**Background**

A maker of modular network switches needs a replaceable fan tray for its new chassis. The tray draws air across the cards. When a fan fails, a technician swaps the tray while the switch runs, often alone in a narrow aisle. The tray's maker is a sheet-metal and plastics shop. It assembles by hand and has no seam welding.

**Goals**

- Carry off 6,000 W at 15 K air rise with any one fan stopped, against 75 Pa from the card cage.
- Swap without tools: under 30 N of finger force at each fastening, under 100 N to push in or draw out.
- Show at the front that a fan has failed.
- 3,000 trays a year at a works cost of about €240.

**Constraints**

Sizes describe the bay lying with the air inlet down, seen from the front. In service it stands on one end.

- Mouth 385.1 wide and 44.6 high; side channels also 385.1 apart. The backplane's two stop faces, 16 mm across, are 413.5 mm behind the bay's front face; the rest of it lies 8 mm further back.
- The sill is a lip 6.4 mm deep, with 8 mm of free depth below it behind.
- The backplane has a hole for a 6 mm guide pin in each stop face, 344 apart and 17.2 above the sill. Its ten-contact connector (9 A each) is centred 116 left of the middle, 19.2 above the sill, and needs 1 mm of float.
- Nothing may stand more than 45 mm out of the bay.
- Mass at most 6 kg. One hand must be able to hold the tray out level.
- The latched tray must stand a 200 N pull.
- Supply 48 V, at most 8 A, also at the moment of plugging in.
- A hand reaches under the front third of the inlet side while rotors run down; a 12 mm rod must not pass there.
- The mouth must be closed against radio leakage.
- Moulded plastics to UL 94 V-0.

**Design reasoning**

**Air with one fan short**

6,000 W at 15 K needs 6,000 / (1.2 × 1,005 × 15) = 0.33 m³/s, or about 332 l/s. That has to come from whatever is left when one fan stops, so the number of fans matters as much as their size.

The bay is 385 wide and 413 deep. Fans of 140 mm go only two by two, because three need 420. With one stopped, the other three would have to give 111 l/s each. Fans of 92 mm go four by four, but that is sixteen motors and sixty-four leads. Standard 120 mm fans go three by three, and eight of them need 42 l/s each. A 38 mm deep frame on two thicknesses of 1.2 sheet reaches 40.4 mm, inside the 44.6 mouth. I take nine.

A stopped fan also lets air back. If that is 50 l/s, the other eight need 48 l/s each. My blade calculation gives about 110 Pa at 45 l/s and a little less at 48, against the 75 Pa of the cage. The guard under the front three takes about 13 Pa of the difference. That is an estimate until a fan runs on a flow bench.

Nine fans at 0.75 A take 6.75 A, or 324 W at 48 V.

**Buy the fans, or only their motors**

Nine fans a tray is 27,000 a year, and they dominate the cost. If a finished fan costs €6 more than its motor, which is my assumption, buying fans complete adds €54 to each tray and €162,000 a year. That should pay for a frame mould and an impeller mould early on. So I buy motors and mould the rest in glass-filled PBT, V-0.

The impeller has seven blades that don't overlap seen along the axis, so a two-plate mould can open. The tips run 1 mm inside the 115 mm bore. The frame carries twelve fixed vanes and a channel for the motor's leads. It needs four slides for its waist.

**A pan and a lid for its end**

The body is an open pan of 1.2 mm galvanised steel, punched and folded. Aluminium would be lighter, but the steel tray comes to 5.0 kg, inside the limit, so the cheaper sheet wins. With no seam welding, the rear corners close with tabs and four M3 screws into collars drawn from the sheet.

The front is a separate folded box, 17 deep. A front folded from the pan would still need four screws at its corners and save only three, and the control board, latches and handle would then have to be fitted inside a pan full of fans. As a separate piece it is built up on the bench and comes off for repair.

Fans stand 124 apart front to back and 128 across. The wider pitch leaves 8 mm aisles between frames, and the supply and signal harnesses run there. The upright power and signal headers face those aisles, since only 12.4 mm lies between the front fans and the board.

Under the two rear columns the floor has plain openings. Under the front column it has a honeycomb with cells 11.4 across flats and 1.3 webs, which stops a 12 mm rod. Its 64 cells of 112.5 mm² leave 69% of the bore open. I left the rear six open to save air, but hands do come near them as the tray is drawn out.

**Finding the backplane blind**

Ribs on the side walls make the pan 382.6 wide, so it has 1.25 mm of play each side in the channels. Two runners under the floor stand level with the panel's lower flange, so the tray slides at one height.

Stainless guide pins taper from 6 to 1.5 mm and so gather 2.25 mm. The side play plus 0.6 of manufacturing scatter is 1.85; in height, the bay must guide the tray to within the same 2.25, which the brief doesn't give and the buyer must confirm. The connector floats 1 mm on shoulder screws and has its own funnel. Its contacts differ in length: earth makes first, presence and enable last. Collars on the pins stop the tray against the backplane, which puts the panel flush with the bay.

**Holding and pulling**

The bay offers a lip and no threads, so captive screws have nothing to enter. A cam lever would work, but it needs panel length that the handle, lamps and board already use. I choose two quarter-turn pawls, each turned by a knob at the end of a finger ring's foot. The pawl swings down through a slot and reaches 5.5 mm below the sill. A 12° ramp takes up about 1 mm. A spring of 0.7 wire, squeezed from 12.5 to 9 mm at about 3.2 N/mm, holds with 11 N. If the tray is pulled harder, the knob bottoms on the ring's foot after another 0.3 mm.

A leaf spring bears on the pawl's square heel and must lift 1.7 mm before the pawl leaves either end. I estimate 5 N at the knob's rim.

The handle is an 8 × 15 aluminium bar, 109 mm clear between its legs. A 200 N pull gives at most 200 × 117 / 4 = 5,850 N·mm, about 40 MPa in the bar. Holding the tray level is harder on the joint: 49 N acting 0.196 m behind the panel is 9.6 N·m. Half of that on each foot, over the 7.5 mm from the foot's edge to the screw, pulls the screw with 640 N. Thin sheet alone would carry that badly, so a 3 mm steel plate, 18 × 30, is spot welded behind each foot.

**Closing the mouth**

The panel is 383.8 × 43.6, leaving 1.0 mm along the top and 0.65 at each end. Plated fabric over foam fills most of these gaps. The strips are wedges with the thin edge leading, because a square strip would catch on the mouth. Small pads on the top flange limit the squeeze while the crest enters.

With the bay on end, the lower end gasket takes about half the weight. Without a pad it would be pressed nearly flat, and the upper one might lose contact. So each end flange has a pad too, between two lengths of gasket. It is 0.4 high, since the top's 0.6 at both ends would leave only 0.1 of play in the mouth. Its flat runs to 5 mm behind the panel's face, so that it still bears in the mouth when the tray is home. The gap at the upper end is then 1.3 − 0.4 = 0.9, and foam 1.3 thick fills it with 0.4 of squeeze. The cost is a harder push: lifting half the weight, 24.5 N, up the pad's 45° end takes about 37 N at a friction of 0.2, before the connector meets. The lower gaskets' thin edge, 0.3 high, reaches the mouth about 2 mm ahead of the pad, while the panel still lies on it, so it may catch and peel unless the technician lifts the tray a little. These strips must start 3 mm nearer the panel's face, still 0.3 high, so that the pad leads.

**Power and alarm**

The board stands behind the panel on five standoffs. It is to hold a hot-swap switch that ramps the supply up, a fuse for each fan, and a controller that reads nine tachometers. This circuit isn't in the model yet. If a fan stalls, the controller is to speed up the rest and light a red lamp. Two supply contacts share 6.75 A, so each carries 3.4 A of its 9.

**Making and assembling it**

At 3,000 a year the pan, panel and connector cover come off the punch and brake in one gauge with one bend radius. Pins and latch studs are turned. Pawls and leaves are stamped. The rings are moulded in V-0 nylon. Screws, nuts, standoffs, connectors and motors are catalogue items.

Fans are built and balanced first. The panel is then completed with its handle, latches and board. The rear wall gets its studs, pins, connector and cover. Fans go in from above and are screwed from below. The harnesses are plugged in with the panel held just off the pan, then the panel is screwed on. Gaskets, the panel's label and ties come last.

**Check against the brief**

- Cooling with one fan stopped: to be tested. The pressure is calculated only.
- Swap without tools: met by the knobs and the handle. Finger force under 30 N: to be tested; estimate 5 N from the detent, plus friction on the ramp.
- Push and draw under 100 N: to be tested, with connector and gaskets, and with the bay on end, where the lower end pad alone takes about 37 N.
- Failure shown at the front: the red lamp is there, but its circuit must still be designed; then to be tested with each fan stalled.
- Cost: not costed; parts, labour and moulds must be added up against the €240. Own fans, plain galvanised sheet and one gauge for pan, panel and cover serve it.
- Fit in the bay: met at nominal sizes only. The panel is 383.8 × 43.6, or 384.6 × 44.2 over the pads; only the foam exceeds the mouth, and it yields. The 0.5 and 0.4 of play left are all that folding errors may add to the panel's width and height, so its drawing must set those limits. At the rear the tallest screw heads stand 6 mm out, with 9.5 mm to the backplane. Pins and connector stand at its given places, and the connector floats 1 mm.
- Projection: met, 37 mm.
- Mass: met, 5.0 kg.
- Held level: the screws see 73 MPa, against 640 for class 8.8, and the handle's legs about 20, against about 170; the panel's thin skin is to be tested, and so is one hand's hold against about 11 N·m at the grip, after a comparison with tabled wrist strength.
- 200 N pull when latched: to be tested. If both latches share it, each pawl bends with about 85 MPa, and the stud's 2.3 mm thread relief with about 290 MPa, since the pawl loads its washer at the rim. With one latch left open both figures double, and the shut latch's stud will probably bend, so the whole stud must be made thicker, with its thread and relief.
- Supply: 6.75 A running by the motors' rating; the current at plugging in is to be tested.
- 12 mm rod: met at the front column, with 11.4 mm cells. The blades run only about 3 mm above the guard, so a small fingertip is still at risk. Cells of 4 mm would keep it out, but with 1.3 webs they are only 57% open. At 48 l/s that costs about 2.5 times the bore's 13 Pa of dynamic pressure, or 32 of the 35 Pa that the fans have over the cage at best. So the label described below must keep hands away until the rotors stop.
- Radio leakage: to be tested, also with the bay on end, where the upper end gaskets keep 0.4 of squeeze, and again after repeated swaps, which may peel the lower ones.
- V-0 mouldings: V-0 grades are chosen, but the rating goes by thickness, and their data sheets must show it at the 1 mm of the frame's lead hook. The plastics inside the bought motors are also to be confirmed.

One weak spot remains. The rear inlets and the whole outlet side have no guard, so the technician must wait for the rotors to stop before drawing the tray fully out. A yellow label, 40 × 30, on the panel to the left of the handle is there to say so: draw the tray 10 mm, which parts the connector but bares no opening, and wait there. The seconds to print on it are still to be measured, on the rotor that runs longest.

Until then the label in the model that follows is blank, and there is no release without its print. Whether a label will do in place of guards, here and for a fingertip at the front, is still to be asked of the buyer.

design.py (build123d, millimetres) builds the pieces and their assembly, and ends with product, the parts list, where each made piece names the folder of its shop programs. Its other words: bodies: what moves as one, the first standing still; joins: how the copies of a body hold; joints: a tree, each at 0 in the pose drawn; holds_by: the pair that keeps a setting, or hand, or load; flexible: thin and springy; stops: copies that meet at the end of a range; springs: their two ends; cables: drawn only; order: each copy with the way it comes from, and how far; show: about six seconds of the product at work; stands: false if it is held, hung or bolted down; mounted: what a wall, door or bench holds; bends: pressed aside as the other moves; part_of: the larger machine; in_place: wound, tied or threaded where it sits; yearly: how many are made in a year; spec: the ratings, loads, sizes and flows of such a product; tools: tool points with their payload. Part 1 of 2:

FILE: design.py
"""Hot-swap fan tray for a modular switch: nine 48 V fans in a steel pan, with the control board behind the front panel."""
import math

from build123d import *


# Sheet steel, one gauge and one bend radius
T, BEND_R = 1.2, 1.2
BEND_OUT = BEND_R + T
M3, M3_CLEAR, M4, M4_CLEAR = 3, 3.4, 4, 4.5
COLLAR_H = 1.2  # tapped collars
LOOSE_HOLE, SIDE_PLAY = 3.7, 0.2  # they take up the scatter of the bends where two folded walls meet

# Fans and their seats: the standard 120 mm frame, 38 deep, with four holes on a 105 square
FAN, FAN_H, FAN_HOLES, FAN_HOLE_D, FAN_CORNER_R = 120, 38, 105, 4.4, 5
FAN_FLANGE, FAN_WALL, FAN_BOSS_D, POCKET_DEEP = 4, 2, 8.5, 1.5
BORE_R, MOUTH_R, HUB_R, VANE_Z, LABEL_D, LABEL_T = 57.5, 63.5, 32, 23, 45, 0.2
VANE_PLACES, VANE_T, VANE_SWEEP, VANE_LEAN, LEAD_AT = 13, 1.6, 0.9, 6, -54  # sweep in degrees a mm; the leads take one place
CHANNEL = [(10, -24.5), (52, -31.5), (61, -31), (61, -38), (52, -37.5), (9, -30)]
CHANNEL_DEEP, CHANNEL_WALL, CLIP_X, CLIP_W, CLIP_T, CLIP_L = 2.6, 1.2, 53, 2.5, 1, 5.3
NOTCH_X, NOTCH_DEEP = 17.5, 5.5  # where the leads leave the motor base
WINDOW, WINDOW_R, WINDOW_PITCH = 4, 68, 6.5
EJECTOR_D, EJECTOR_R, EJECTOR_AT, EJECTOR_DEEP = 2.5, 69, 39, 0.2
BLADES, TIP_GAP, BLADE_LOW, BLADE_HIGH, BLADE_T, BLADE_CAMBER = 7, 1, 3.5, 21, 1.8, 2.5
BLADE_CHORDS = [(26, 14), (58, 30)]  # radius, and width seen along the axis
IMPELLER_LOW, IMPELLER_HIGH, IMPELLER_R = 1.5, 22, 31
CUP_D, CUP_H, TUBE_D, TUBE_FLAT, TUBE_Z, MOTOR_BOARD_Z, DRIVE_PEG_D, DRIVE_PEG_R = 56, 20, 12, 5, 29, 26.6, 3, 18
WELL_D, WELL_DEEP, TUBE_PLAY, TUBE_NUT_AF, TUBE_NUT_T = 21, 3, 0.05, 14, 2  # the nut on the bearing tube lies under the label
HUB_RIBS, HUB_RIB_W, HUB_RIB_H, HUB_RIB_L, HUB_LAND, HUB_GRIP = 14, 1.5, 1, 16, 3, 0.04
PITCH_X, PITCH_Y = 124, 128
FANS = [(i * PITCH_X, j * PITCH_Y) for j in (-1, 0, 1) for i in (-1, 0, 1)]
FAN_SCREWS = [(x + i * FAN_HOLES / 2, y + j * FAN_HOLES / 2) for x, y in FANS for i in (-1, 1) for j in (-1, 1)]
FAN_SCREW_D, FAN_SCREW_L, FAN_SCREW_HOLE, FAN_SCREW_HEAD = 5, 12, 5.2, 6.9

# Pan: heights count from its underside
REAR_X, FRONT_X, PAN_HALF, PAN_H = -206, 206, 190.5, 40.5
SIDE_START_X, PAN_FRONT_X = REAR_X + T + BEND_OUT, FRONT_X - T - BEND_OUT
REAR_HALF = PAN_HALF - T - BEND_OUT
OPENINGS, GUARDS = [p for p in FANS if p[0] < PITCH_X], [p for p in FANS if p[0] == PITCH_X]
OPENING_D, OPENING_W, OPENING_R = 116, 110, 30  # the fan's bore, with two flats that keep clear of the bends
HEX_PITCH, HEX_AF, GUARD_R = 12.7, 11.4, 53
HEX_ROW = HEX_PITCH * math.sqrt(3) / 2
HEXES = [p for j in range(-4, 5) for i in range(-5, 5) if math.hypot(*(p := ((i + (j + 1) % 2 / 2) * HEX_PITCH, j * HEX_ROW))) < GUARD_R]
RIB_L, RIB_W, RIB_H, RIB_PITCH = 40, 5, 0.8, 65.5
SIDE_RIBS = [(-173 + k * RIB_PITCH, 14) for k in range(6)] + [(-173 + (k + 0.5) * RIB_PITCH, 27) for k in range(5)]
REAR_RIBS = [(y, z) for y in (-47, 131) for z in (12, 34)]
RUNNER_L, RUNNER_X, RUNNERS_Y = 372, -3, (-PITCH_Y / 2, PITCH_Y / 2)  # under the floor, level with the panel's flange
PEG_D, PEG_H, PEG_PITCH, PEG_Z, DIMPLE_D = 3, 0.6, 82, 25, 2
TAB_L, TAB_FOOT = 15, 4.5
TAB_SCREWS = [(s * 182, z) for s in (-1, 1) for z in (10.5, 33)]
TAB_DIMPLES = [(s * 179, 22) for s in (-1, 1)]
FRONT_TAB_L, FRONT_TAB_FOOT, FRONT_TAB_TOP = 12, 12.5, 38  # the open pawl passes under the tab
PANEL_SCREWS = [(s * 183, z) for s in (-1, 1) for z in (17.5, 33)]
FLOOR_SCREWS, FLOOR_SCREW_L, FLOOR_SCREW_HEAD = [(194.5, y) for y in (-120, 0, 120)], 4, 5.2
SPARE_STUDS, SPARE_STUD_L = [(-165, 11), (-165, 35)], 6
GUIDES = [(s * 172, 16) for s in (-1, 1)]
GUIDE_D, GUIDE_L, GUIDE_CONE, GUIDE_TIP_D, GUIDE_TAP, GUIDE_DRILL = 6, 12, 3, 1.5, 5.7, 6.5
GUIDE_COLLAR_D, GUIDE_COLLAR_L, GUIDE_AF = 9, 1.5, 7  # the collars stop the tray in its bay

# Blind-mate connector, to the switch maker's own sizes, and its cover
DOCK_Y, DOCK_Z, FLOAT = -116, 18, 1
DOCK_W, DOCK_H, DOCK_IN, DOCK_FUNNEL, DOCK_PITCH = 30, 10, 6.5, 1.5, 4.2
CONTACTS = (3, 4, 5, 5, 6)  # lengths of the pairs: presence and enable, bus, return, supply, earth; the longest makes first
DOCK_OUT = max(CONTACTS) + DOCK_FUNNEL  # the funnel centres the mate before a contact meets it
SHOULDER_D, SHOULDER_L = 4.5, 4
EARTH_AT, EARTH_STUD_L, EARTH_WASHER_T, LUG_T, LUG_L, LUG_D = (DOCK_Y - 22, 26.5), 8, 0.4, 0.8, 9.5, 4
DOCK_SCREWS = [(DOCK_Y + s * 24, DOCK_Z) for s in (-1, 1)]
PEGS = [(DOCK_Y + (k - 0.5) * PEG_PITCH, PEG_Z) for k in range(5)]
COVER_HALF, COVER_DEEP, COVER_TOP, COVER_FOOT, COVER_GATE, EAR_L, EAR_SCREW_Z = 33, 13.8, 32, 3, 14, 14.2, 18.5
COVER_SCREWS = [(y, EAR_SCREW_Z) for y, _ in PEGS[:2]]

# Front panel: it wraps the open end of the pan, and fits a bay's mouth of 385.1 x 44.6
PANEL_DEEP, PANEL_HALF, PANEL_H = 17, PAN_HALF + SIDE_PLAY + T, 43.6
PAD_X, PAD_L, PAD_W, PAD_H, PAD_R, PADS_Y = 195.5, 6, 2.5, 0.6, 0.5, (-187.5, 0, 187.5)
END_PAD_X, END_PAD_L, END_PAD_H = 197, 8, 0.4  # the lower one carries the panel when the bay stands on end
LEAD_IN, LEAD_IN_ANGLE = 0.8, 30  # on the edges that meet the bay's mouth
GASKET_X, GASKET_W, GASKET_T, GASKET_L, GASKET_START, END_GASKET_T, END_GASKET_L = 197, 13, 1.5, 183, 2, 1.3, 16.5
GASKET_EDGE, GASKET_CREST = 0.3, (4, 5)
HANDLE_SPAN, HANDLE_OUT, HANDLE_R, HANDLE_W, HANDLE_H, HANDLE_EDGE_R = 117, 33, 15, 8, 15, 3
HANDLE_TAP, HANDLE_DRILL = 10, 13
PLATE_W, PLATE_H, PLATE_T, PLATE_R, PLATE_HOLE, PLATE_SINK = 18, 30, 3, 2, 4.8, 9  # behind each foot of the handle
HANDLE_SCREWS = [(s * HANDLE_SPAN / 2, PANEL_H / 2) for s in (-1, 1)]
NOTICE_W, NOTICE_H, NOTICE_R, NOTICE_AT = 40, 30, 2, (-90, PANEL_H / 2)  # the label beside the handle

# Pull rings, each with a captive quarter-turn fastener in its foot; both lock clockwise, behind a lip 6.4 inside the bay
RING_Y, RING_W, RING_OUT, RING_Z, RING_BORE_R, RING_WALL, RING_WEB, RING_EDGE_R, DRAFT = 172, 10, 19, 24.5, 11.5, 2.5, 3, 0.8, 1
RING_SCREWS_Z, RING_BOSS_D, RING_PILOT_D, RING_PILOT_L = (14.5, 34.5), 6, 2.5, 9
LATCH_Z, FOOT_L, KNOB_D, KNOB_L, KNOB_GAP, KNOB_CONE, KNOB_EDGE = 7.5, 23.5, 8.5, 9.5, 0.5, 1.2, 0.8
KNOB_SLOT = 1.5  # in line with the pawl: across the ring when open, along it when locked
FOOT_FLOOR, POCKET_D, STUD_HOLE, NECK_D, STUD_AF, STUD_TAIL = 3.5, 6.2, 4.3, 6, 3.2, 6
SPRING_D, SPRING_WIRE, SPRING_L, SPRING_FREE, SPACER_L = 5.8, 0.7, 9, 12.5, 5
PAWL_T, PAWL_L, PAWL_EDGE, PAWL_PLAY, PAWL_HUB = 2, 13, 2, 0.6, LATCH_Z - 2 * T
RAMP_FROM, RAMP_TURN, RAMP_ANGLE = 4, -45, 12
LEAF_T, LEAF_R, LEAF_W, LEAF_PRESS, LEAF_FOOT_W = 0.5, 2, 9, 0.4, 6.2
LEAF_TIP, LEAF_FOOT, LEAF_ROOT, LEAF_TOP = -4.6, 4.4, 26, 33  # heights over the stud
LEAF_BEND = PAWL_HUB - LEAF_PRESS - LEAF_R
PAWL_X = FRONT_X - T - SPACER_L - PAWL_T
SLOT_X, SLOT_W, SLOT_L = PAWL_X - KNOB_GAP - PAWL_PLAY, PAWL_T + KNOB_GAP + 2 * PAWL_PLAY, PAWL_EDGE + PAWL_L
SLOTS_Y = [s * RING_Y - PAWL_EDGE + SLOT_L / 2 for s in (-1, 1)]
STUD_FLATS = STUD_TAIL + PAWL_T + 0.5
STUD_NECK_Z = STUD_TAIL + PAWL_T + SPACER_L + T + FOOT_FLOOR + SPRING_L
STUD_KNOB_Z = STUD_TAIL + PAWL_T + SPACER_L + T + FOOT_L + KNOB_GAP
RELIEF_D, RELIEF_W, WASHER_T = 2.3, 1.2, 0.5

# Control board; places on it are (y, z) of the tray
BOARD_ENDS, BOARD_H, BOARD_T, BOARD_CORNER, BOARD_Z, STANDOFF_L = (-167, 162), 34, 1.6, 17, 24, 8
BOARD_FACE_X = FRONT_X - STANDOFF_L - BOARD_T
STANDOFF_D, BOARD_HOLE = 4.2, 3.2
STANDOFFS = [(-119, 24), (-43, 35), (17, 13), (85, 35), (153, 13)]
LAMPS, LAMP_HOLE = [(110, 24), (122, 24)], 3.3
ROW_HEADERS_Y, ROW_HEADER_Z, ROW_WAYS, MICRO_PITCH = (-151, -87, 42), 30, 8, 3
POWER_AT, SIGNAL_AT = (-PITCH_Y / 2, 27), (PITCH_Y / 2, 22)
ROW_JACK, POWER_JACK, SIGNAL_JACK = (27.6, 7.4, 8), (9.6, 9.6, 12.8), (9.6, 7.4, 9.9)  # wide, thick, deep
PLUG_L = 10
FILM_T, FILM_L, FILM_H, FILM_Z = 0.5, 330, 38, 22
FILM_HOLE, FILM_WINDOW = 5, (PLATE_W + 1, PLATE_H + 1, PLATE_R)

# Wiring runs in the aisles between the rows, and along the rear wall
LEAD_D, WIRE_D, TIE_BUNDLE, TIE_X = 1.3, 1.8, 5, 65  # 24 and 18 AWG
FAN_TOP, AISLE, LANE_Z, WALL_LANE = 2 * T + FAN_H, PITCH_Y / 2, 31, (-197.5, 24)
TIES = [Pos(TIE_X, -AISLE, LANE_Z), Pos(TIE_X, AISLE, LANE_Z), Pos(WALL_LANE[0], -5, WALL_LANE[1]) * Rot(0, 0, 90)]

# Frames: the pan's underside; the rear wall and the panel from outside, z pointing into the tray
PAN = Pos(0, 0, T)
REAR = Plane((REAR_X, 0, T), (0, 1, 0), (1, 0, 0)).location
FACE = Plane((FRONT_X, 0, 0), (0, -1, 0), (-1, 0, 0)).location
FLIP, DIAGONAL = Rot(180, 0, 0), Plane.XZ.rotated((0, 0, 45))
UP, DOWN = (Align.CENTER, Align.CENTER, Align.MIN), (Align.CENTER, Align.CENTER, Align.MAX)


def on_face(places):
    """Places (y, z) of the tray, as the front panel's own x and y."""
    return [(-y, z) for y, z in places]


def flange(at, out, up, width, reach, t=T, radius=BEND_R):
    """A right-angle bend with its wall. It leaves the outer face at `at` along `out`, and turns toward `up`."""
    outer = radius + t
    with BuildPart() as wall:
        with BuildSketch(Plane(at, out, Vector(out).cross(Vector(up)))):
            with Locations((0, outer)):
                Circle(outer)
                Circle(radius, mode=Mode.SUBTRACT)
            Rectangle(outer, outer, align=Align.MIN, mode=Mode.INTERSECT)
            with Locations((radius, outer)):
                Rectangle(t, reach - outer, align=Align.MIN)
        extrude(amount=width / 2, both=True)
    return wall.part


def bead(length, width, height, corner=None):
    """The swell of an emboss: a flat top with round ends or corners, on walls of 45 degrees."""
    with BuildPart() as swell:
        with BuildSketch():
            if corner:
                RectangleRounded(length + 2 * height, width + 2 * height, corner + height)
            else:
                SlotOverall(length + 2 * height, width + 2 * height)
        extrude(amount=height, taper=45)
    return swell.part


def emboss(places, swell):
    """Presses a swell out of the sheet's face at each place."""
    add([place * swell for place in places])
    add([place * Pos(0, 0, -T) * swell for place in places], mode=Mode.SUBTRACT)


def tapped_collars(places):
    """Draws an M3 collar out of the sheet's face at each place."""
    with Locations(*places):
        Cylinder((M3 + T) / 2, COLLAR_H, align=UP)
        with Locations((0, 0, -T)):
            Cylinder(M3 / 2, T + COLLAR_H, align=UP, mode=Mode.SUBTRACT)


def pan_floor():
    """Open under the two rear columns of fans, with a honeycomb finger guard under the front one."""
    with BuildSketch() as opening:
        Circle(OPENING_D / 2)
        Rectangle(FAN, OPENING_W, mode=Mode.INTERSECT)
        fillet([v for v in opening.vertices() if abs(v.Y) > OPENING_R], OPENING_R)
    with BuildPart() as floor:
        with BuildSketch():
            with Locations((SIDE_START_X, 0)):
                Rectangle(PAN_FRONT_X - SIDE_START_X, 2 * (PAN_HALF - BEND_OUT), align=(Align.MIN, Align.CENTER))
                Rectangle(T, 2 * REAR_HALF, align=(Align.MAX, Align.CENTER))
            with Locations(*[(SLOT_X, y) for y in SLOTS_Y]):  # room for the pawls
                Rectangle(PANEL_DEEP, SLOT_L, align=(Align.MIN, Align.CENTER), mode=Mode.SUBTRACT)
            with Locations(*OPENINGS):
                add(opening.sketch, mode=Mode.SUBTRACT)
        extrude(amount=T)
        emboss([Pos(RUNNER_X, y) * FLIP for y in RUNNERS_Y], bead(RUNNER_L, RIB_W, T))
        tapped_collars([Pos(x, y, T) for x, y in FLOOR_SCREWS])
        with Locations(*[Pos(p) * FLIP for p in FAN_SCREWS]):
            CounterSinkHole(FAN_SCREW_HOLE / 2, FAN_SCREW_HEAD / 2, T, 90)
        with BuildSketch(), Locations(*GUARDS), Locations(*HEXES):
            RegularPolygon(HEX_AF / 2, 6, major_radius=False, rotation=90)
        extrude(amount=T, mode=Mode.SUBTRACT)
    return floor.part


def make_pan():
    edge = PAN_HALF - BEND_OUT
    rear = Plane((REAR_X + T, 0, 0), (0, 1, 0), (1, 0, 0)).location  # the rear wall's inner face
    with BuildPart() as pan:
        add(flange((REAR_X + BEND_OUT, 0, 0), (-1, 0, 0), (0, 0, 1), 2 * REAR_HALF, PAN_H))
        for s in (-1, 1):
            add(flange(((SIDE_START_X + PAN_FRONT_X) / 2, s * edge, 0), (0, s, 0), (0, 0, 1), PAN_FRONT_X - SIDE_START_X, PAN_H))
            add(flange((SIDE_START_X, s * PAN_HALF, (TAB_FOOT + PAN_H) / 2), (-1, 0, 0), (0, -s, 0), PAN_H - TAB_FOOT, TAB_L))
            add(flange((PAN_FRONT_X, s * PAN_HALF, (FRONT_TAB_FOOT + FRONT_TAB_TOP) / 2), (1, 0, 0), (0, -s, 0), FRONT_TAB_TOP - FRONT_TAB_FOOT, FRONT_TAB_L))
        # Glide ribs in the side walls, stiffening ribs and locating pegs in the rear wall
        ribs = [Plane((x, s * PAN_HALF, z), (1, 0, 0), (0, s, 0)).location for s in (-1, 1) for x, z in SIDE_RIBS]
        emboss(ribs + [rear * Pos(y, z, -T) * FLIP for y, z in REAR_RIBS], bead(RIB_L, RIB_W, RIB_H))
        emboss([rear * Pos(p) for p in PEGS], Solid.make_cylinder(PEG_D / 2, PEG_H))
        emboss([rear * Pos(y, z, T) for y, z in TAB_DIMPLES], Solid.make_cone(DIMPLE_D / 2 + PEG_H, DIMPLE_D / 2, PEG_H))
        tapped_collars([rear * Pos(y, z, T) for y, z in TAB_SCREWS] + [rear * Pos(p) for p in DOCK_SCREWS])
        tapped_collars([FACE * Pos(-y, z, 2 * T) for y, z in PANEL_SCREWS])
        with BuildSketch(Plane(rear)):
            with Locations(*TAB_SCREWS, *COVER_SCREWS):
                Circle(LOOSE_HOLE / 2)
            with Locations(*GUIDES):
                Circle(M3_CLEAR / 2)
            with Locations(*SPARE_STUDS, EARTH_AT):
                Circle(M3 / 2)
            with Locations((DOCK_Y, DOCK_Z)):
                Rectangle(DOCK_W + 2 * FLOAT, DOCK_H + 2 * FLOAT)
        extrude(amount=-T, mode=Mode.SUBTRACT)
        add(pan_floor())
    return pan.part


def make_front_panel():
    half, local = PANEL_HALF - BEND_OUT, FACE.inverse()
    with BuildPart() as panel:
        with BuildSketch(), Locations((0, PANEL_H / 2)):
            Rectangle(2 * half, PANEL_H - 2 * BEND_OUT - 2 * T)
            Rectangle(2 * (half - T), PANEL_H - 2 * BEND_OUT)
        extrude(amount=T)
        for s in (-1, 1):
            add(flange((s * half, PANEL_H / 2, 0), (s, 0, 0), (0, 0, 1), PANEL_H - 2 * BEND_OUT - 2 * T, PANEL_DEEP))
            add(flange((0, PANEL_H / 2 + s * (PANEL_H / 2 - BEND_OUT), 0), (0, s, 0), (0, 0, 1), 2 * (half - T), PANEL_DEEP))
            with Locations((0, PANEL_H / 2 + s * (PANEL_H - T) / 2, BEND_OUT + T)):  # the long flanges run on over the corners
                Box(2 * PANEL_HALF, T, PANEL_DEEP - BEND_OUT - T, align=UP)
        # Pads that keep the gaskets from being crushed; they pass the bay's mouth with 0.4 of play in height and 0.5 across
        emboss([local * Pos(PAD_X, y, PANEL_H) for y in PADS_Y], bead(PAD_L, PAD_W, PAD_H, PAD_R))
        emboss([local * Plane((END_PAD_X, s * PANEL_HALF, PANEL_H / 2), (1, 0, 0), (0, s, 0)).location for s in (-1, 1)], bead(END_PAD_L, PAD_W, END_PAD_H, PAD_R))
        with BuildSketch():
            for d, places in panel_holes():
                with Locations(*on_face(places)):
                    Circle(d / 2)
        extrude(amount=T, mode=Mode.SUBTRACT)
        with Locations(*[local * Pos(SLOT_X + SLOT_W / 2, y, 0) for y in SLOTS_Y]):  # pawl slots
            Box(SLOT_W, SLOT_L, T, align=UP, mode=Mode.SUBTRACT)
        with Locations(*[local * Pos(p) * FLIP for p in FLOOR_SCREWS]):
            CounterSinkHole(LOOSE_HOLE / 2, FLOOR_SCREW_HEAD / 2, T, 90)
        # Lead-ins on the bottom flange and on both end flanges
        run = LEAD_IN / math.tan(math.radians(LEAD_IN_ANGLE))
        for at, inward in (((0, 0), (0, 1, 0)), ((-PANEL_HALF, 0), (1, 0, 0)), ((PANEL_HALF, 0), (-1, 0, 0))):
            with BuildSketch(Plane((*at, PANEL_DEEP), inward, Vector(inward).cross(Vector(0, 0, 1)))):
                Polygon((0, 0), (0, -run), (LEAD_IN, 0), align=None)
            extrude(amount=PANEL_HALF, both=True, mode=Mode.SUBTRACT)
    return panel.part


def panel_holes():
    """Diameter and places of each kind of hole in the panel's face."""
    return [(M4_CLEAR, HANDLE_SCREWS), (STANDOFF_D, STANDOFFS), (STUD_HOLE, [(s * RING_Y, LATCH_Z) for s in (-1, 1)]),
            (LOOSE_HOLE, [(y, z + T) for y, z in PANEL_SCREWS]), (LAMP_HOLE, LAMPS + [(s * RING_Y, z) for s in (-1, 1) for z in RING_SCREWS_Z])]

def make_connector_cover():
    half, top = COVER_HALF - BEND_OUT, COVER_TOP - BEND_OUT - T
    with BuildPart() as cover:
        with BuildSketch():
            with Locations((0, COVER_GATE)):
                Rectangle(2 * half, top - COVER_GATE, align=(Align.CENTER, Align.MIN))
            with Locations((0, COVER_FOOT)):
                Rectangle(2 * (half - T), top + T - COVER_FOOT, align=(Align.CENTER, Align.MIN))
                Rectangle(half, top - COVER_FOOT, align=Align.MIN)
        extrude(amount=T)
        add(flange((0, top + T, 0), (0, 1, 0), (0, 0, 1), 2 * (half - T), COVER_DEEP))
        for s, foot in ((1, COVER_FOOT), (-1, COVER_GATE)):  # the harness leaves under the short end
            add(flange((s * half, (foot + top) / 2, 0), (s, 0, 0), (0, 0, 1), top - foot, COVER_DEEP - BEND_OUT))
            add(flange((s * (COVER_HALF - T), (foot + top) / 2, COVER_DEEP - BEND_OUT), (0, 0, 1), (s, 0, 0), top - foot, EAR_L))
        tapped_collars([Pos(s * PEG_PITCH / 2, EAR_SCREW_Z, COVER_DEEP - T) * FLIP for s in (-1, 1)])
        with Locations(*[(s * PEG_PITCH / 2, PEG_Z, COVER_DEEP) for s in (-1, 1)]):
            Hole(LOOSE_HOLE / 2, T)
    return cover.part

def make_handle():
    half = HANDLE_SPAN / 2
    with BuildPart() as handle:
        with BuildLine():
            FilletPolyline((0, -half), (HANDLE_OUT, -half), (HANDLE_OUT, half), (0, half), radius=HANDLE_R)
        with BuildSketch(Plane.YZ), Locations((-half, 0)):
            RectangleRounded(HANDLE_W, HANDLE_H, HANDLE_EDGE_R)
        sweep()
        with BuildSketch(Plane.YZ), GridLocations(HANDLE_SPAN, 0, 2, 1):
            Circle(M4 / 2)
        extrude(amount=HANDLE_TAP, mode=Mode.SUBTRACT)
        with BuildSketch(Plane.YZ), GridLocations(HANDLE_SPAN, 0, 2, 1):
            Circle(3.3 / 2)
        extrude(amount=HANDLE_DRILL, mode=Mode.SUBTRACT)
    return handle.part


def make_handle_plate():
    with BuildPart() as plate:  # it spreads the moment of a tray that is held level
        with BuildSketch():
            RectangleRounded(PLATE_W, PLATE_H, PLATE_R)
        extrude(amount=PLATE_T)
        with Locations((0, 0, PLATE_T)):
            CounterSinkHole(PLATE_HOLE / 2, PLATE_SINK / 2, PLATE_T, 90)
    return plate.part


def ring_body():
    """The pull ring without its holes along x: a finger loop on a back strap, with a web, two screw bosses and the foot."""
    outer, half = RING_BORE_R + RING_WALL, RING_W / 2
    top, lean = RING_Z + outer, half * math.tan(math.radians(DRAFT))
    with BuildPart() as ring:
        with BuildSketch(Plane.YZ.offset(RING_OUT)) as rim:
            with Locations((0, RING_Z)):
                Polygon((0, outer), (-half, outer - lean), (-half, RING_BORE_R + lean), (0, RING_BORE_R), (half, RING_BORE_R + lean), (half, outer - lean), align=None)
            fillet([v for v in rim.vertices() if abs(v.X) > half / 2], RING_EDGE_R)
        revolve(axis=Axis((RING_OUT, 0, RING_Z), (0, 1, 0)))
        extrude(rim.sketch, -RING_OUT, dir=(1, 0, 0))
        with BuildSketch(Plane.XY.offset(LATCH_Z)):
            Polygon((0, -half), (RING_WALL - lean, -half), (RING_WALL, 0), (RING_WALL - lean, half), (0, half), align=None)
        extrude(amount=top - LATCH_Z - RING_WALL / 2)
        with BuildSketch(Plane.XZ):
            with Locations((1, LATCH_Z)):
                Rectangle(RING_OUT - 2, top - LATCH_Z - 1, align=Align.MIN)
            with Locations((RING_OUT, RING_Z)):
                Circle(outer - 1, mode=Mode.SUBTRACT)
        extrude(amount=RING_WEB / 2, both=True)
        with BuildSketch(Plane.YZ), Locations(*[(0, z) for z in RING_SCREWS_Z]):
            Circle(RING_BOSS_D / 2)
        extrude(amount=RING_PILOT_L + 0.5)
        with BuildSketch(Plane.YZ), Locations((0, LATCH_Z)):
            Circle(half + 0.2)
        extrude(amount=FOOT_L)
    return ring.part


def spring_pocket():
    with BuildPart() as pocket:
        with BuildSketch(Plane.YZ.offset(FOOT_FLOOR)), Locations((0, LATCH_Z)):
            Circle(POCKET_D / 2)
        extrude(amount=3 * FOOT_L, taper=-0.55)
    return pocket.part


def make_pull_ring():
    with BuildPart() as ring:
        add(ring_body())
        with BuildSketch(Plane.YZ), Locations(*[(0, z) for z in RING_SCREWS_Z]):
            Circle(RING_PILOT_D / 2)
        extrude(amount=RING_PILOT_L, mode=Mode.SUBTRACT)
        with BuildSketch(Plane.YZ), Locations((0, LATCH_Z)):
            Circle(STUD_HOLE / 2)
        extrude(amount=FOOT_FLOOR, mode=Mode.SUBTRACT)
        add(spring_pocket(), mode=Mode.SUBTRACT)
    return ring.part


def make_latch_stud():
    """The nut and its washer seat on the stud's own shoulder, so that they clamp neither pawl nor spacer."""
    with BuildPart() as stud:
        with BuildSketch(Plane.XZ):
            end = STUD_KNOB_Z + KNOB_L
            Polygon((0, 0), (M3 / 2 - 0.4, 0), (M3 / 2, 0.4), (M3 / 2, STUD_TAIL), (M4 / 2, STUD_TAIL), (M4 / 2, STUD_NECK_Z), (NECK_D / 2, STUD_NECK_Z), (NECK_D / 2, STUD_KNOB_Z),
                    (KNOB_D / 2 - KNOB_CONE / 2, STUD_KNOB_Z), (KNOB_D / 2, STUD_KNOB_Z + KNOB_CONE), (KNOB_D / 2, end - KNOB_EDGE), (KNOB_D / 2 - KNOB_EDGE, end), (0, end), align=None)
        revolve(axis=Axis.Z)
        with BuildSketch(Plane.XY.offset(STUD_TAIL)):  # thread relief
            Circle(M4 / 2)
            Circle(RELIEF_D / 2, mode=Mode.SUBTRACT)
        extrude(amount=-RELIEF_W, mode=Mode.SUBTRACT)
        with GridLocations(0, STUD_AF + M4, 1, 2):  # two flats drive the pawl
            Box(M4, M4, STUD_FLATS, align=UP, mode=Mode.SUBTRACT)
        with Locations((0, 0, end)):
            Box(2 * KNOB_D, KNOB_SLOT, KNOB_SLOT, align=DOWN, mode=Mode.SUBTRACT)
    return stud.part


def pawl_outline():
    """An arm with a blunt nose. The hub's square heel stops it on the floor when open, and must lift the detent leaf to leave either end."""
    return [(-PAWL_HUB, -PAWL_HUB), (1, -PAWL_HUB), (4, -PAWL_EDGE), (PAWL_L, -PAWL_EDGE), (PAWL_L, PAWL_HUB - 1.5), (PAWL_L - 1.5, PAWL_HUB), (-2, PAWL_HUB), (-PAWL_HUB, 0)]


def make_pawl():
    with BuildPart() as pawl:
        with BuildSketch() as blank:
            Polygon(*pawl_outline(), align=None)
            fillet(blank.vertices(), PAWL_T / 2)
        extrude(amount=PAWL_T)
        with BuildSketch():
            Circle(M4 / 2 + 0.05)
            Rectangle(2 * M4, STUD_AF + 0.1, mode=Mode.INTERSECT)
        extrude(amount=PAWL_T, mode=Mode.SUBTRACT)
        # The ramp climbs the bay's lip and draws the tray home
        split(bisect_by=Plane(Rot(0, 0, RAMP_TURN) * Pos(RAMP_FROM, 0, PAWL_T) * Rot(0, RAMP_ANGLE, 0)), keep=Keep.BOTTOM)
    return pawl.part


def make_detent_leaf():
    """Its foot lies under the ring's two screws, and its leg presses on the pawl's hub."""
    with BuildPart() as leaf:  # 4 N at its full lift of 2.1
        with BuildSketch():
            with Locations((LEAF_BEND, LEAF_FOOT)):
                Rectangle(LEAF_FOOT_W, LEAF_TOP - LEAF_FOOT, align=(Align.MAX, Align.MIN))
            with Locations(*[(0, z - LATCH_Z) for z in RING_SCREWS_Z]):
                Circle(LAMP_HOLE / 2, mode=Mode.SUBTRACT)
        extrude(amount=LEAF_T)
        add(flange((LEAF_BEND, (LEAF_ROOT + LEAF_TOP) / 2, 0), (1, 0, 0), (0, 0, 1), LEAF_TOP - LEAF_ROOT, LEAF_R + LEAF_T + LEAF_W, LEAF_T, LEAF_R))
        with Locations((LEAF_BEND + LEAF_R, LEAF_TIP, LEAF_R + LEAF_T)):
            Box(LEAF_T, LEAF_ROOT - LEAF_TIP, LEAF_W, align=Align.MIN)
    return leaf.part


def make_sleeve(outer, bore, length):
    with BuildPart() as sleeve:
        Cylinder(outer / 2, length, align=UP)
        Hole(bore / 2)
    return sleeve.part


def make_latch_spring():
    return make_sleeve(SPRING_D, SPRING_D - 2 * SPRING_WIRE, SPRING_L)  # the room that the coils take


def make_guide_pin():
    with BuildPart() as pin:
        with BuildSketch(Plane.XZ):
            Polygon((M3 / 2, 0), (GUIDE_COLLAR_D / 2, 0), (GUIDE_COLLAR_D / 2, GUIDE_COLLAR_L), (GUIDE_D / 2, GUIDE_COLLAR_L), (GUIDE_D / 2, GUIDE_L - GUIDE_CONE),
                    (GUIDE_TIP_D / 2, GUIDE_L), (0, GUIDE_L), (0, GUIDE_DRILL + 0.75), (1.25, GUIDE_DRILL), (1.25, GUIDE_TAP), (M3 / 2, GUIDE_TAP), align=None)
        revolve(axis=Axis.Z)
        Box(2 * GUIDE_COLLAR_D, GUIDE_AF, GUIDE_L, align=UP, mode=Mode.INTERSECT)  # spanner flats
    return pin.part


def gasket_section(thickness):
    """A wedge, thin edge first: it slips into the bay's mouth, and only its crest is squeezed."""
    half = GASKET_W / 2
    return [(-half, 0), (half, 0), (half, GASKET_EDGE), (GASKET_CREST[1], thickness), (GASKET_CREST[0], thickness), (-half, GASKET_EDGE)]


def make_gasket(length, thickness):
    with BuildPart() as gasket:  # soft foam, 20 kPa at a third of squeeze, in plated fabric
        with BuildSketch(Plane.XZ):
            Polygon(*gasket_section(thickness), align=None)
        extrude(amount=length / 2, both=True)
    return gasket.part


def make_top_gasket():
    return make_gasket(GASKET_L, GASKET_T)


def make_end_gasket():
    return make_gasket(END_GASKET_L, END_GASKET_T)


def make_panel_label():
    with BuildPart() as label:  # blank until the waiting time is measured; its print must tell the technician to wait until the rotors stop
        with BuildSketch():
            RectangleRounded(NOTICE_W, NOTICE_H, NOTICE_R)
        extrude(amount=LABEL_T)
    return label.part


def make_insulator():
    with BuildPart() as film:
        with BuildSketch():
            with Locations((0, FILM_Z)):
                RectangleRounded(FILM_L, FILM_H, 2)
            with Locations(*on_face(STANDOFFS + LAMPS)):
                Circle(FILM_HOLE / 2, mode=Mode.SUBTRACT)
            with Locations(*on_face(HANDLE_SCREWS)):
                RectangleRounded(*FILM_WINDOW, mode=Mode.SUBTRACT)
        extrude(amount=FILM_T)
    return film.part


def board_outline():
    """One lower corner is cut off to clear the near pawl."""
    near, far, low, high = -BOARD_ENDS[0], -BOARD_ENDS[1], BOARD_Z - BOARD_H / 2, BOARD_Z + BOARD_H / 2
    return [(far, low), (near - BOARD_CORNER, low), (near, low + BOARD_CORNER), (near, high), (far, high)]


def make_control_board():
    with BuildPart() as board:
        with BuildSketch():
            Polygon(*board_outline(), align=None)
            with Locations(*on_face(STANDOFFS)):
                Circle(BOARD_HOLE / 2, mode=Mode.SUBTRACT)
            with Locations(*on_face([(y, ROW_HEADER_Z - 3.3) for y in ROW_HEADERS_Y])), GridLocations(16.7, 0, 2, 1):  # the headers' pegs
                Circle(1.5, mode=Mode.SUBTRACT)
        extrude(amount=BOARD_T)
    return board.part


def air_way(wall=0):
    """The duct: round at the impeller, flaring to the outlet as far as the square frame allows."""
    with BuildPart() as duct:
        with BuildSketch(DIAGONAL):
            Polygon((0, 0), (BORE_R + wall + 0.25, 0), (BORE_R + wall, VANE_Z), (MOUTH_R + wall, FAN_H), (0, FAN_H), align=None)
        revolve(axis=Axis.Z)
        with BuildSketch():
            Rectangle(FAN - 2 * (FAN_WALL - wall), FAN - 2 * (FAN_WALL - wall))
        extrude(amount=FAN_H, taper=-0.6, mode=Mode.INTERSECT)
    return duct.part


def rotor_room(height):
    """The bore, carried on upward with its draft."""
    return Rot(0, 0, 45) * Solid.make_cone(BORE_R + 0.25, BORE_R + 0.25 - 0.25 * height / VANE_Z, height)


def vane_wall(top, foot, front_lean):
    """A swept wall from the motor base to the duct. Its two faces lie `top` and `foot` from a vane's middle; the front one may stand upright."""
    with BuildPart() as wall:
        for z, faces, leans in ((VANE_Z, foot, (front_lean, VANE_LEAN)), (FAN_H, top, (0, 0))):
            front, back = ([Vector(r, 0).rotate(Axis.Z, lean + VANE_SWEEP * (r - HUB_R) + math.degrees(off / r)) for r in (HUB_R - 1, 48, MOUTH_R + FAN_WALL)]
                           for off, lean in zip(faces, leans))
            with BuildSketch(Plane.XY.offset(z)):
                with BuildLine():
                    ThreePointArc(*front)
                    Line(front[-1], back[-1])
                    ThreePointArc(*back[::-1])
                    Line(back[0], front[0])
                make_face()
        loft(ruled=True)
    return wall.part


def vane_places():
    return [Rot(0, 0, LEAD_AT + k * 360 / VANE_PLACES) for k in range(1, VANE_PLACES)]


def lead_way():
    """The channel for the leads; its inner end is a notch through the motor base."""
    with BuildPart() as way:
        with BuildSketch(Plane.XY.offset(FAN_H)):
            Polygon(*CHANNEL[::-1], align=None)
        extrude(amount=-NOTCH_DEEP)
        with Locations((NOTCH_X, 0, 0)):
            Box(FAN, FAN, FAN_H - CHANNEL_DEEP, align=(Align.MIN, Align.CENTER, Align.MIN), mode=Mode.SUBTRACT)
    return way.part


def channel_block():
    """The strut that carries the leads, down to the foot of the vanes."""
    with BuildPart() as block:
        with BuildSketch(Plane.XY.offset(FAN_H)):
            Polygon(*CHANNEL[::-1], align=None)
            offset(amount=CHANNEL_WALL, kind=Kind.INTERSECTION)
        extrude(amount=VANE_Z - FAN_H, taper=-DRAFT)
    return block.part


def fan_blank():
    """The frame's outside: two square flanges on a round waist."""
    waist, corner = BORE_R + FAN_WALL + 0.25, FAN * 0.75
    with BuildPart() as bosses:  # for the fan screws; pointed, so that the slides draw off them
        with BuildSketch(DIAGONAL):
            Polygon((0, 0), (corner, 0), (corner, FAN_SCREW_L - 0.5), (0, FAN_SCREW_L + 1.5), align=None)
        revolve(axis=Axis.Z)
        with BuildSketch(), PolarLocations(FAN_HOLES / math.sqrt(2), 4, 45):
            Polygon((-6.4, 0), (0, -6), (6.4, 0), (0, 6), align=None)
        extrude(amount=FAN_H, mode=Mode.INTERSECT)
    with BuildPart() as blank:
        with BuildSketch(DIAGONAL):
            Polygon((0, 0), (corner, 0), (corner, FAN_FLANGE - 0.3), (waist, FAN_FLANGE + 0.3), (waist, VANE_Z), (MOUTH_R + 0.5, FAN_H - FAN_FLANGE - 0.3),
                    (corner, FAN_H - FAN_FLANGE + 0.3), (corner, FAN_H), (0, FAN_H), align=None)
        revolve(axis=Axis.Z)
        with BuildSketch():
            RectangleRounded(FAN, FAN, FAN_CORNER_R)
        extrude(amount=FAN_H, mode=Mode.INTERSECT)
        add(bosses.part)
    return blank.part


def flange_holes():
    """The four screw holes, drafted from both flanges, and two windows for a tie beside the leads."""
    with BuildPart() as hole:
        with BuildSketch(Plane.XZ):
            Polygon((0, 0), (FAN_HOLE_D / 2, 0), (FAN_HOLE_D / 2 - 0.2, FAN_H / 2), (FAN_HOLE_D / 2, FAN_H), (0, FAN_H), align=None)
        revolve(axis=Axis.Z)
    with BuildPart() as holes:
        with GridLocations(FAN_HOLES, FAN_HOLES, 2, 2):
            add(hole.part)
        with Locations(Rot(0, 0, -45) * Pos(WINDOW_R, 0, FAN_H)), GridLocations(0, WINDOW_PITCH, 1, 2):
            Box(WINDOW, WINDOW, FAN_FLANGE + 0.5, align=DOWN)
    return holes.part


def make_fan_frame():
    half = VANE_T / 2
    with BuildPart() as vane:  # over the flare it stands on a solid heel, which the mould needs
        add(vane_wall((-half - 0.2, 0), (-half - 0.7, 0), 0))
        add(rotor_room(FAN_H), mode=Mode.SUBTRACT)
        add(vane_wall((-half, half), (-half, half), VANE_LEAN))
    with BuildPart() as struts:
        add(channel_block())
        add(rotor_room(FAN_H - CHANNEL_DEEP - CHANNEL_WALL), mode=Mode.SUBTRACT)
        add([place * vane.part for place in vane_places()])
        add(air_way(FAN_WALL / 2), mode=Mode.INTERSECT)
        Cylinder(HUB_R - FAN_WALL / 4, FAN_H, align=UP, rotation=(0, 0, 45), mode=Mode.SUBTRACT)
    with BuildPart() as frame:
        add(fan_blank())
        add(air_way(), mode=Mode.SUBTRACT)
        for z, rim in ((0, BORE_R + 1), (FAN_H - POCKET_DEEP, MOUTH_R)):  # corner pockets, round a boss on a rib
            with BuildSketch(Plane.XY.offset(z)):
                RectangleRounded(FAN - 2 * FAN_WALL, FAN - 2 * FAN_WALL, FAN_CORNER_R - FAN_WALL)
                Circle(rim + FAN_WALL, mode=Mode.SUBTRACT)
                with GridLocations(FAN_HOLES, FAN_HOLES, 2, 2):
                    Circle(FAN_BOSS_D / 2, mode=Mode.SUBTRACT)
                with PolarLocations(MOUTH_R + 2, 4, 45):
                    Rectangle(12, POCKET_DEEP, mode=Mode.SUBTRACT)
                with Locations((FAN / 2, CHANNEL[3][1] - CHANNEL_WALL)):
                    Rectangle(16, 16, align=(Align.MAX, Align.MIN), mode=Mode.SUBTRACT)
            extrude(amount=POCKET_DEEP, mode=Mode.SUBTRACT)
        add(struts.part)
        with BuildSketch(DIAGONAL):  # motor base
            seat, well, ceiling = TUBE_D / 2 + FAN_WALL + 0.5, WELL_D / 2 + FAN_WALL, FAN_H - FAN_WALL
            Polygon((0, TUBE_Z), (seat, TUBE_Z), (seat + 0.1, ceiling - WELL_DEEP), (well, ceiling - WELL_DEEP), (well + 0.1, ceiling), (HUB_R - FAN_WALL, ceiling),
                    (HUB_R - FAN_WALL + 0.25, VANE_Z), (HUB_R + 0.25, VANE_Z), (HUB_R, FAN_H), (WELL_D / 2 + 0.1, FAN_H), (WELL_D / 2, FAN_H - WELL_DEEP), (0, FAN_H - WELL_DEEP), align=None)
        revolve(axis=Axis.Z)
        extrude(tube_section(TUBE_PLAY), FAN_H, mode=Mode.SUBTRACT)
        with Locations((0, 0, FAN_H - POCKET_DEEP)), PolarLocations(EJECTOR_R, 4, EJECTOR_AT):
            Cylinder(EJECTOR_D / 2, EJECTOR_DEEP, align=DOWN, mode=Mode.SUBTRACT)
        add(flange_holes(), mode=Mode.SUBTRACT)
        add(lead_way(), mode=Mode.SUBTRACT)
        with Locations((CLIP_X, CHANNEL[3][1] - 0.25, FAN_H - CLIP_T)):  # an open hook: the leads are laid in past its tip
            Box(CLIP_W, CLIP_L, CLIP_T, align=Align.MIN)
    return frame.part


def tube_section(play=0):
    """The bearing tube, with the flat that takes the motor's torque."""
    with BuildSketch() as section:
        Circle(TUBE_D / 2 + play)
        with Locations((TUBE_FLAT + play, 0)):
            Rectangle(TUBE_D, TUBE_D, align=(Align.MIN, Align.CENTER), mode=Mode.SUBTRACT)
    return section.sketch


def blade_line(chord, lift):
    """Three points of a blade's cambered section, from its leading to its trailing edge."""
    return [(-chord / 2, BLADE_LOW + lift / 2), (0, (BLADE_LOW + BLADE_HIGH) / 2 - BLADE_CAMBER + lift), (chord / 2, BLADE_HIGH + lift / 2)]


def blade_shadow(land):
    """What lies under a blade's mean line, reaching `land` past its trailing edge."""
    with BuildPart() as shadow:
        for r, chord in BLADE_CHORDS:
            line = blade_line(chord, 0)
            with BuildSketch(Plane.YZ.offset(r)):
                with BuildLine():
                    ThreePointArc(*line)
                    Polyline(line[-1], (chord / 2 + land, BLADE_HIGH), (chord / 2 + land + 1, BLADE_LOW - 1), (-chord / 2, BLADE_LOW - 1), line[0])
                make_face()
        loft(ruled=True)
    return shadow.part

def make_impeller():
    with BuildPart() as heel:  # under a blade the hub's draft runs the other way
        with BuildSketch(Plane.XY.offset(BLADE_LOW)):
            Circle(IMPELLER_R + 0.05)
        extrude(amount=IMPELLER_HIGH - BLADE_LOW, taper=-DRAFT)
        add(blade_shadow(0.4), mode=Mode.INTERSECT)
    with BuildPart() as blade:
        for r, chord in BLADE_CHORDS:
            lift = BLADE_T / 2 * math.hypot(chord, BLADE_HIGH - BLADE_LOW) / chord
            under, over = blade_line(chord, -lift), blade_line(chord, lift)
            with BuildSketch(Plane.YZ.offset(r)):
                with BuildLine():
                    ThreePointArc(*under)
                    Line(under[-1], over[-1])
                    ThreePointArc(*over[::-1])
                    Line(over[0], under[0])
                make_face()
        loft(ruled=True)
        Cylinder(BORE_R - TIP_GAP, FAN_H, align=UP, mode=Mode.INTERSECT)
    floor, grip, wall = IMPELLER_LOW + FAN_WALL, CUP_D / 2 - HUB_GRIP, CUP_D / 2 + HUB_RIB_H
    with BuildPart() as rib:  # the ribs grip and centre the rotor cup; the pockets between them take the balancing putty
        with BuildSketch(Plane.XY.offset(floor + HUB_LAND)) as land, Locations((grip, 0)):
            Rectangle(HUB_RIB_H + 0.5, HUB_RIB_W, align=(Align.MIN, Align.CENTER))
        extrude(amount=-HUB_LAND)
        extrude(land.sketch, HUB_RIB_L - HUB_LAND, taper=0.6)
    with BuildPart() as impeller:
        with BuildSketch(Plane.XZ):
            Polygon((0, IMPELLER_LOW), (IMPELLER_R - 1, IMPELLER_LOW), (IMPELLER_R, IMPELLER_LOW + 1), (IMPELLER_R, BLADE_LOW), (IMPELLER_R - 0.35, IMPELLER_HIGH), (0, IMPELLER_HIGH), align=None)
        revolve(axis=Axis.Z)
        with PolarLocations(0, BLADES):
            add(blade.part)
            add(heel.part)
        with BuildSketch(Plane.XY.offset(floor)):  # room for the rotor cup
            Circle(wall)
        extrude(amount=CUP_H, taper=-0.6, mode=Mode.SUBTRACT)
        with PolarLocations(0, HUB_RIBS):
            add(rib.part)
        with Locations((0, 0, floor)), PolarLocations(DRIVE_PEG_R, 3):  # driving pegs
            Cylinder(DRIVE_PEG_D / 2, FAN_WALL, align=UP)
    return impeller.part


def make_fan_label():
    with BuildPart() as label:  # it closes the bearing bore
        Cylinder(LABEL_D / 2, LABEL_T, align=UP)
    return label.part


# Bought parts


def make_motor_stator():
    with BuildPart() as stator:  # windings, drive board and bearing tube
        with BuildSketch(Plane.XZ):
            Polygon((0, 7), (23, 7), (23, 25), (CUP_D / 2, 25), (CUP_D / 2, MOTOR_BOARD_Z), (8, MOTOR_BOARD_Z), (8, TUBE_Z), (0, TUBE_Z), align=None)
        revolve(axis=Axis.Z)
        with BuildSketch(Plane.XY.offset(TUBE_Z)):
            add(tube_section())
        extrude(amount=FAN_H - LABEL_T - TUBE_Z)
    return stator.part


def make_motor_rotor():
    floor = IMPELLER_LOW + FAN_WALL
    with BuildPart() as cup:  # steel cup with its ring magnet
        with Locations((0, 0, floor)):
            Cylinder(CUP_D / 2, CUP_H, align=UP)
        with Locations((0, 0, floor + FAN_WALL)):
            Cylinder(23.5, CUP_H, align=UP, mode=Mode.SUBTRACT)
        with PolarLocations(DRIVE_PEG_R, 3):
            Hole(DRIVE_PEG_D / 2 + 0.1)
    return cup.part

def make_fan_screw():
    with BuildPart() as screw:
        with BuildSketch(Plane.XZ):
            r = FAN_SCREW_D / 2
            Polygon((0, 0), (0, -FAN_SCREW_L), (r - 0.6, -FAN_SCREW_L), (r, 1 - FAN_SCREW_L), (r, r - FAN_SCREW_HEAD / 2), (FAN_SCREW_HEAD / 2, 0), align=None)
        revolve(axis=Axis.Z)
        with PolarLocations(0, 2, 0, 180):
            Box(3.6, 0.9, 2, align=DOWN, mode=Mode.SUBTRACT)
    return screw.part


def make_pan_screw(d, length, head, height):
    with BuildPart() as screw:
        Cylinder(head / 2, height, align=UP)
        fillet(screw.edges().group_by(Axis.Z)[-1], height / 2)
        Cylinder(d / 2, length, align=DOWN)
        chamfer(screw.edges().group_by(Axis.Z)[0], d / 8)
        with Locations((0, 0, height)), PolarLocations(0, 2, 0, 180):
            Box(d, d / 4, height * 0.6, align=DOWN, mode=Mode.SUBTRACT)
    return screw.part


def make_shoulder_screw():
    with BuildPart() as screw:
        with Locations((0, 0, SHOULDER_L)):
            add(make_pan_screw(SHOULDER_D, 1, 8, 2))
        Cylinder(SHOULDER_D / 2, SHOULDER_L, align=UP)
        Cylinder(M3 / 2, 4, align=DOWN)
    return screw.part


def make_flat_screw(d, length, head, height):
    with BuildPart() as screw:
        with BuildSketch(Plane.XZ):
            Polygon((0, 0), (0, -length), (0.4 * d, -length), (d / 2, 0.1 * d - length), (d / 2, -height), (head / 2 - height, -height), (head / 2, 0), align=None)
        revolve(axis=Axis.Z)
        with BuildSketch():
            RegularPolygon(0.3 * d, 6, major_radius=False)
        extrude(amount=-0.7 * height, mode=Mode.SUBTRACT)
    return screw.part


def make_clinch_stud(length):
    with BuildPart() as stud:
        Cylinder(M3 / 2, length, align=UP)
        chamfer(stud.edges().group_by(Axis.Z)[-1], 0.35)
    return stud.part


def make_nut(d, across, height, insert=0):
    with BuildPart() as nut:
        with BuildSketch():
            RegularPolygon(across / 2, 6, major_radius=False)
        extrude(amount=height)
        Cylinder(0.47 * across, height + insert, align=UP)
        Hole(d / 2)
    return nut.part


def make_earth_lug():
    with BuildPart() as lug:
        with BuildSketch():
            Circle(3.3)
            Rectangle(LUG_L / 2 + 1, 3, align=(Align.MIN, Align.CENTER))
            Circle(1.6, mode=Mode.SUBTRACT)
        extrude(amount=LUG_T)
        with BuildSketch(Plane.YZ.offset(LUG_L / 2)), Locations((0, LUG_D / 2)):
            Circle(LUG_D / 2)
            Circle(LUG_D / 2 - LUG_T + 0.1, mode=Mode.SUBTRACT)
        extrude(amount=LUG_L / 2)
    return lug.part


def make_lamp():
    with BuildPart() as lamp:
        Cylinder(1.5, 5.2, align=UP)
        fillet(lamp.edges().group_by(Axis.Z)[-1], 1.4)
        Cylinder(1.9, 1, align=UP)
        Box(3, 0.5, 4, align=DOWN)
    return lamp.part


def make_connector():
    with BuildPart() as dock:  # its flange lies outside the rear wall
        with BuildSketch():
            RectangleRounded(58, DOCK_H + 5, 3)
            with Locations(*[(y - DOCK_Y, 0) for y, _ in DOCK_SCREWS]):
                Circle(SHOULDER_D / 2 + FLOAT, mode=Mode.SUBTRACT)
        extrude(amount=0.2 - SHOULDER_L)
        Box(DOCK_W, DOCK_H, DOCK_IN, align=UP)
        Box(DOCK_W + 2, DOCK_H + 4, DOCK_OUT, align=DOWN)
        with BuildSketch(Plane.XY.offset(-DOCK_OUT)):  # funnel
            Rectangle(DOCK_W + 1, DOCK_H + 3)
        extrude(amount=DOCK_FUNNEL, taper=45, mode=Mode.SUBTRACT)
        Box(DOCK_W - 2, DOCK_H, DOCK_OUT, align=DOWN, mode=Mode.SUBTRACT)
        for k, length in enumerate(CONTACTS):
            with Locations(((k - 2) * DOCK_PITCH, 0)), GridLocations(0, DOCK_PITCH, 1, 2):
                Cylinder(0.8, length, align=DOWN)
        with Locations((0, 0, DOCK_IN)), GridLocations(DOCK_PITCH, DOCK_PITCH, len(CONTACTS), 2):  # the wires leave its back
            Hole(WIRE_D / 2 + 0.3, 1)
    return dock.part


def make_header(wide, thick, deep):
    """A shrouded board header, mouth toward +z, with the ramp that the plug's latch snaps over."""
    with BuildPart() as header:
        Box(wide, thick, deep, align=UP)
        with Locations((0, 0, deep)):
            Box(wide - 2, thick - 2, 6, align=DOWN, mode=Mode.SUBTRACT)
        with BuildSketch(Plane.YZ):
            Polygon((thick / 2, deep - 3), (thick / 2 + 0.8, deep - 3), (thick / 2, deep - 0.5), align=None)
        extrude(amount=1.5, both=True)
    return header.part


def make_plug(wide, thick, deep):
    """The crimp housing for that header, where it sits when mated."""
    with BuildPart() as plug:
        with Locations((0, 0, deep)):
            Box(wide - 1, thick - 0.6, PLUG_L, align=UP)
            Box(wide - 2.1, thick - 2.1, 5.8, align=DOWN)
        with BuildSketch(Plane.YZ), Locations((thick / 2, deep)):
            Polygon((-0.3, 7), (-0.3, 5), (1, 5), (1, -3.05), (0.2, -3.05), (0.2, -3.6), (1, -5), (2, -5), (2, 7), align=None)
        extrude(amount=2, both=True)
    return plug.part


def make_header_pin(row):
    """A pin of a right-angle header, from its back down to the board; row 0 lies next to the board."""
    y, z, board = (row - 0.5) * MICRO_PITCH, -1 - row * MICRO_PITCH, -ROW_JACK[1] / 2
    with BuildPart() as pin:
        with BuildSketch(Plane.YZ):
            Polygon((y + 0.3, 0), (y - 0.3, 0), (y - 0.3, z + 0.3), (board, z + 0.3), (board, z - 0.3), (y + 0.3, z - 0.3), align=None)
        extrude(amount=0.3, both=True)
    return pin.part


def make_cable_tie():
    with BuildPart() as tie:
        with BuildSketch(Plane.YZ):
            Circle(TIE_BUNDLE / 2 + 1)
        extrude(amount=1.25, both=True)
        with Locations((0, 0, TIE_BUNDLE / 2)):
            Box(4.7, 5, 3.6, align=UP)
        with BuildSketch(Plane.YZ):
            Circle(TIE_BUNDLE / 2)
        extrude(amount=3, both=True, mode=Mode.SUBTRACT)
    return tie.part


def wire(d, colour, corners):
    """A wire along straight runs, with its corners rounded."""
    points, through = [Vector(p) for p in corners], []
    for k, (a, b) in enumerate(zip(points, points[1:])):
        way, ease = (b - a).normalized(), min(5, 0.45 * (b - a).length)
        through += [["tray", p, way] for p in (a + way * ease * (k > 0), b - way * ease * (k < len(points) - 2))]
    return {"d": d, "finish": f"{colour} plastic", "through": through}
